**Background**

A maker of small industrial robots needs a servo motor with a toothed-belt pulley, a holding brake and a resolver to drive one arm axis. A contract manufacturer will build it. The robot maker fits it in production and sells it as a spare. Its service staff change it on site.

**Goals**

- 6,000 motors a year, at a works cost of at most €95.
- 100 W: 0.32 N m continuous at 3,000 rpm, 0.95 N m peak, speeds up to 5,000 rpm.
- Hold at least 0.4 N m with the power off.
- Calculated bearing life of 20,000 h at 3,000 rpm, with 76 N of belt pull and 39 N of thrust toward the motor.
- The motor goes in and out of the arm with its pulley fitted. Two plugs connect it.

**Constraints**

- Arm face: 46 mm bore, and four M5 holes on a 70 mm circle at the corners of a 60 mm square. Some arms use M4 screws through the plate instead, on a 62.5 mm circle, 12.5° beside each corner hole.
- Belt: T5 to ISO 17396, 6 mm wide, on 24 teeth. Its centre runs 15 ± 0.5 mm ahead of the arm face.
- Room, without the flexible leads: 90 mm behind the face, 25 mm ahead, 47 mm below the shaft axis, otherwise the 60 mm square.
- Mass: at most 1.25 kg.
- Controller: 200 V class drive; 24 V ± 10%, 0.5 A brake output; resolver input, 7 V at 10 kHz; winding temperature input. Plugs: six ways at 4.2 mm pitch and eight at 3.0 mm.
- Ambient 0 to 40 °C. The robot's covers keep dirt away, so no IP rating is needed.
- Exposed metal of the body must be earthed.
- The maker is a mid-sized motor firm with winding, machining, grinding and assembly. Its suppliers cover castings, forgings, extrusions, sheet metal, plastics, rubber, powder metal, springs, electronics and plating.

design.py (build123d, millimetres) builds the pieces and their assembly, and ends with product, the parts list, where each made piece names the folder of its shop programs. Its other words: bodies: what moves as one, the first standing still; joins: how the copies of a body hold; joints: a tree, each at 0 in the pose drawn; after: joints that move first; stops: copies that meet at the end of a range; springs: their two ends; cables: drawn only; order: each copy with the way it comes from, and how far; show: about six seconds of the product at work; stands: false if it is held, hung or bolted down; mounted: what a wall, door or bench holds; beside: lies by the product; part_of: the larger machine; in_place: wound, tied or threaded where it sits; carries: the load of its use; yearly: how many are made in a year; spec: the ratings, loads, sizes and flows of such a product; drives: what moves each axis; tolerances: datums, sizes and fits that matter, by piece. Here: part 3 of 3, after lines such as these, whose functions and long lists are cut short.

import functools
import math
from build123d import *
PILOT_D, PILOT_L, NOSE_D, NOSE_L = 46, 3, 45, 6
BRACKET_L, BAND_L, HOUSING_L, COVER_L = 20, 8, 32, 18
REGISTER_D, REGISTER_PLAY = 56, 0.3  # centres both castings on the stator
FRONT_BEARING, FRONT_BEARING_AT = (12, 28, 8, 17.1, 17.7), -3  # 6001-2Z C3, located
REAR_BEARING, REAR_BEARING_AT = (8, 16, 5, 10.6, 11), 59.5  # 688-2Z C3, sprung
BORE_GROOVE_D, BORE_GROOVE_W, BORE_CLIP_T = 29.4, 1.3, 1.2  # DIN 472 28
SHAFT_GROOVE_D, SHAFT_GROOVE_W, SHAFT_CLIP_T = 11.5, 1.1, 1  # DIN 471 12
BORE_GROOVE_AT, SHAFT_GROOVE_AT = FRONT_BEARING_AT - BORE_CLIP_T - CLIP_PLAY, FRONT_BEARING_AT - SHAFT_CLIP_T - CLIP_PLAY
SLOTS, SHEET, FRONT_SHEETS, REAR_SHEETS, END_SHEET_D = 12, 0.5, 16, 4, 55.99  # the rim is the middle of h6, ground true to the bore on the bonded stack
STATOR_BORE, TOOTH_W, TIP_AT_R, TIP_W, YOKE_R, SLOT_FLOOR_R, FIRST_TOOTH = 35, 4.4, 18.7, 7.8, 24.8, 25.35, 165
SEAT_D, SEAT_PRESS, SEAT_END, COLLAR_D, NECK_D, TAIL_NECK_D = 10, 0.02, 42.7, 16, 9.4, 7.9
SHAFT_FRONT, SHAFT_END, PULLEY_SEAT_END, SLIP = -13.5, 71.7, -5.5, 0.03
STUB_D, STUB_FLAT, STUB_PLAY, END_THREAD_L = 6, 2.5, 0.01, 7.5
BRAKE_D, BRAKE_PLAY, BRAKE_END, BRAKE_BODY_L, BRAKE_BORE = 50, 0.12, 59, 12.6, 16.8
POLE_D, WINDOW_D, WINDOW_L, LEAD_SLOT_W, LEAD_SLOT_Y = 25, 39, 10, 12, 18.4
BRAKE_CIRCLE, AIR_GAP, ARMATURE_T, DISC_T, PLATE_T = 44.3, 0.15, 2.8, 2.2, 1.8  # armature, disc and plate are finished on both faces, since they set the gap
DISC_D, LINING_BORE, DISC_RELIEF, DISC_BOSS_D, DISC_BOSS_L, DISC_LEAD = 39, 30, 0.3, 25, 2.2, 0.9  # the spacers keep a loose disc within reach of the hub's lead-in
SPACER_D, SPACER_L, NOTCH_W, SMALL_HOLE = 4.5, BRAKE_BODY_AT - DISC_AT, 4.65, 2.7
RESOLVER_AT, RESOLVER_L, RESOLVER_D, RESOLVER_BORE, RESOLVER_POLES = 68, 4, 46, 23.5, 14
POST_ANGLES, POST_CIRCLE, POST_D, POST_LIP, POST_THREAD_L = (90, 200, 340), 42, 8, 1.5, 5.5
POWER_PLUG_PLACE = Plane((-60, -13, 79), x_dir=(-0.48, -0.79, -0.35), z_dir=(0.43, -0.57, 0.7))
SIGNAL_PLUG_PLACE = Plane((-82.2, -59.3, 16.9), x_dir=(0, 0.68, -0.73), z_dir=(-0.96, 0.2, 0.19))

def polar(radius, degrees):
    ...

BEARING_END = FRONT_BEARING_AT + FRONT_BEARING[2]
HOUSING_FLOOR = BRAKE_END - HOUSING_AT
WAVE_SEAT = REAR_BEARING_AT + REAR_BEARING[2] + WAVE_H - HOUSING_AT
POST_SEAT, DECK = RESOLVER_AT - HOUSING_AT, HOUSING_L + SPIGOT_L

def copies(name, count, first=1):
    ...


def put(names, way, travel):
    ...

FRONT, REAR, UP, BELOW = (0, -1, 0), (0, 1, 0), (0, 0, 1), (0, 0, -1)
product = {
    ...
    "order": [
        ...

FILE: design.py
        put("Power plug-1", UP, 20), put(copies("Power contact", 6), -POWER_PLUG_PLACE.z_dir, 25),
        put("Signal plug-1", UP, 20), put(copies("Signal contact", 8), -SIGNAL_PLUG_PLACE.z_dir, 18),
        put(copies("Mounting screw", 2), UP, 20), put(copies("Mounting washer", 2), UP, 20),
    ],
    "show": [{"move": {"brake": AIR_GAP}, "seconds": 0.5}, {"move": {"shaft": 1080}, "seconds": 2.5}, {"move": {"shaft": 360}, "seconds": 2}, {"move": {"brake": 0}, "seconds": 0.5}],
    "tolerances": {
        "Front bracket": {"general": "ISO 2768-mK", "datums": [[PILOT_D / 2 + 3, 0, 0], [FRONT_BEARING[1] / 2, 0, 1]],
                          "features": [{"at": [FRONT_BEARING[1] / 2, 0, 1], "size": "H7", "ra": 0.8}, {"at": [PILOT_D / 2, 0, -1], "size": "h7", "position": 0.03},
                                       {"at": [FRONT_BEARING[1] / 2 - 1, 0, BEARING_END], "place": 0.02}, {"at": [(FRONT_BEARING[1] + BORE_GROOVE_D) / 4, 0, BORE_GROOVE_AT], "place": 0.02},
                                       {"at": [REGISTER_D / 2, 0, BRACKET_L - 3], "size": "H7", "position": 0.02}, {"at": [REGISTER_D / 2 + 1, 0, BRACKET_L], "place": 0.04}]},
        "Rear housing": {"general": "ISO 2768-mK", "datums": [[REGISTER_D / 2 + 1, 0, 0], [REGISTER_D / 2, 0, 1]],
                         "features": [{"at": [REGISTER_D / 2, 0, 1], "size": "H7"}, {"at": [REAR_BEARING[1] / 2, 0, HOUSING_FLOOR + 3], "size": "H7", "position": 0.02, "ra": 0.8},
                                      {"at": [BRAKE_D / 4, 0, HOUSING_FLOOR], "place": 0.04}, {"at": [BRAKE_D / 2, 0, HOUSING_FLOOR - 1], "size": "H8", "position": 0.05},
                                      {"at": [REAR_BEARING[1] / 2 - 1, 0, WAVE_SEAT], "place": 0.05},
                                      {"at": [0, RESOLVER_D / 2, POST_SEAT + POST_LIP / 2], "size": "H7", "position": 0.03}]},
        "End lamination": {"datums": [[*polar((TIP_AT_R + YOKE_R) / 2, FIRST_TOOTH), 0], [*polar(STATOR_BORE / 2, FIRST_TOOTH), SHEET / 2]],
                           "features": [{"at": [END_SHEET_D / 2, 0, SHEET / 2], "size": "js6", "position": 0.01}]},
        "Brake armature": {"datums": [[POLE_D / 2, 0, ARMATURE_T]], "features": [{"at": [POLE_D / 2, 0, 0], "place": 0.01}]},
        "Brake plate": {"datums": [[DISC_D / 2, 0, 0]], "features": [{"at": [DISC_D / 2, 0, PLATE_T], "place": 0.01}]},
        "Friction disc": {"datums": [[DISC_D / 2 - 1, 0, 0]], "features": [{"at": [DISC_D / 2 - 1, 0, DISC_T], "place": 0.02}]},
        "Brake spacer": {"datums": [[(SPACER_D + SMALL_HOLE) / 4, 0, 0]], "features": [{"at": [(SPACER_D + SMALL_HOLE) / 4, 0, SPACER_L], "place": 0.02}]},
        "Shaft": {"general": "ISO 2768-fH", "datums": [[COLLAR_D / 2 - 1, 0, BEARING_END], [FRONT_BEARING[0] / 2, 0, 1]],
                  "features": [{"at": [FRONT_BEARING[0] / 2, 0, 1], "size": "js5", "ra": 0.4}, {"at": [(FRONT_BEARING[0] + SHAFT_GROOVE_D) / 4, 0, SHAFT_GROOVE_AT], "place": 0.02},
                               {"at": [REAR_BEARING[0] / 2, 0, REAR_BEARING_AT + 2], "size": "js5", "position": 0.01, "ra": 0.4}, {"at": [(REAR_BEARING[0] + NECK_D) / 4, 0, REAR_BEARING_AT], "place": 0.05},
                               {"at": [(FRONT_BEARING[0] - SLIP) / 2, 0, PULLEY_SEAT_END - 2], "size": "h6", "position": 0.01},
                               {"at": [(STUB_D - STUB_PLAY) / 2, 0, RESOLVER_AT + 1], "size": "h6", "position": 0.01}]},
    },
    "carries": [{"on": ["Pulley-1"], "newtons": 76}],  # pull of the belt
    "spec": {"grams": 1100, "volts": 200, "watts": 100, "rpm": 5000, "celsius": [0, 40], "mates": [["Front bracket-1", "PCD 70"]],
             "loads": [{"on": "Pulley-1", "newtons": 39, "way": REAR}, {"joint": "shaft", "newton_metres": 0.95}]},
}
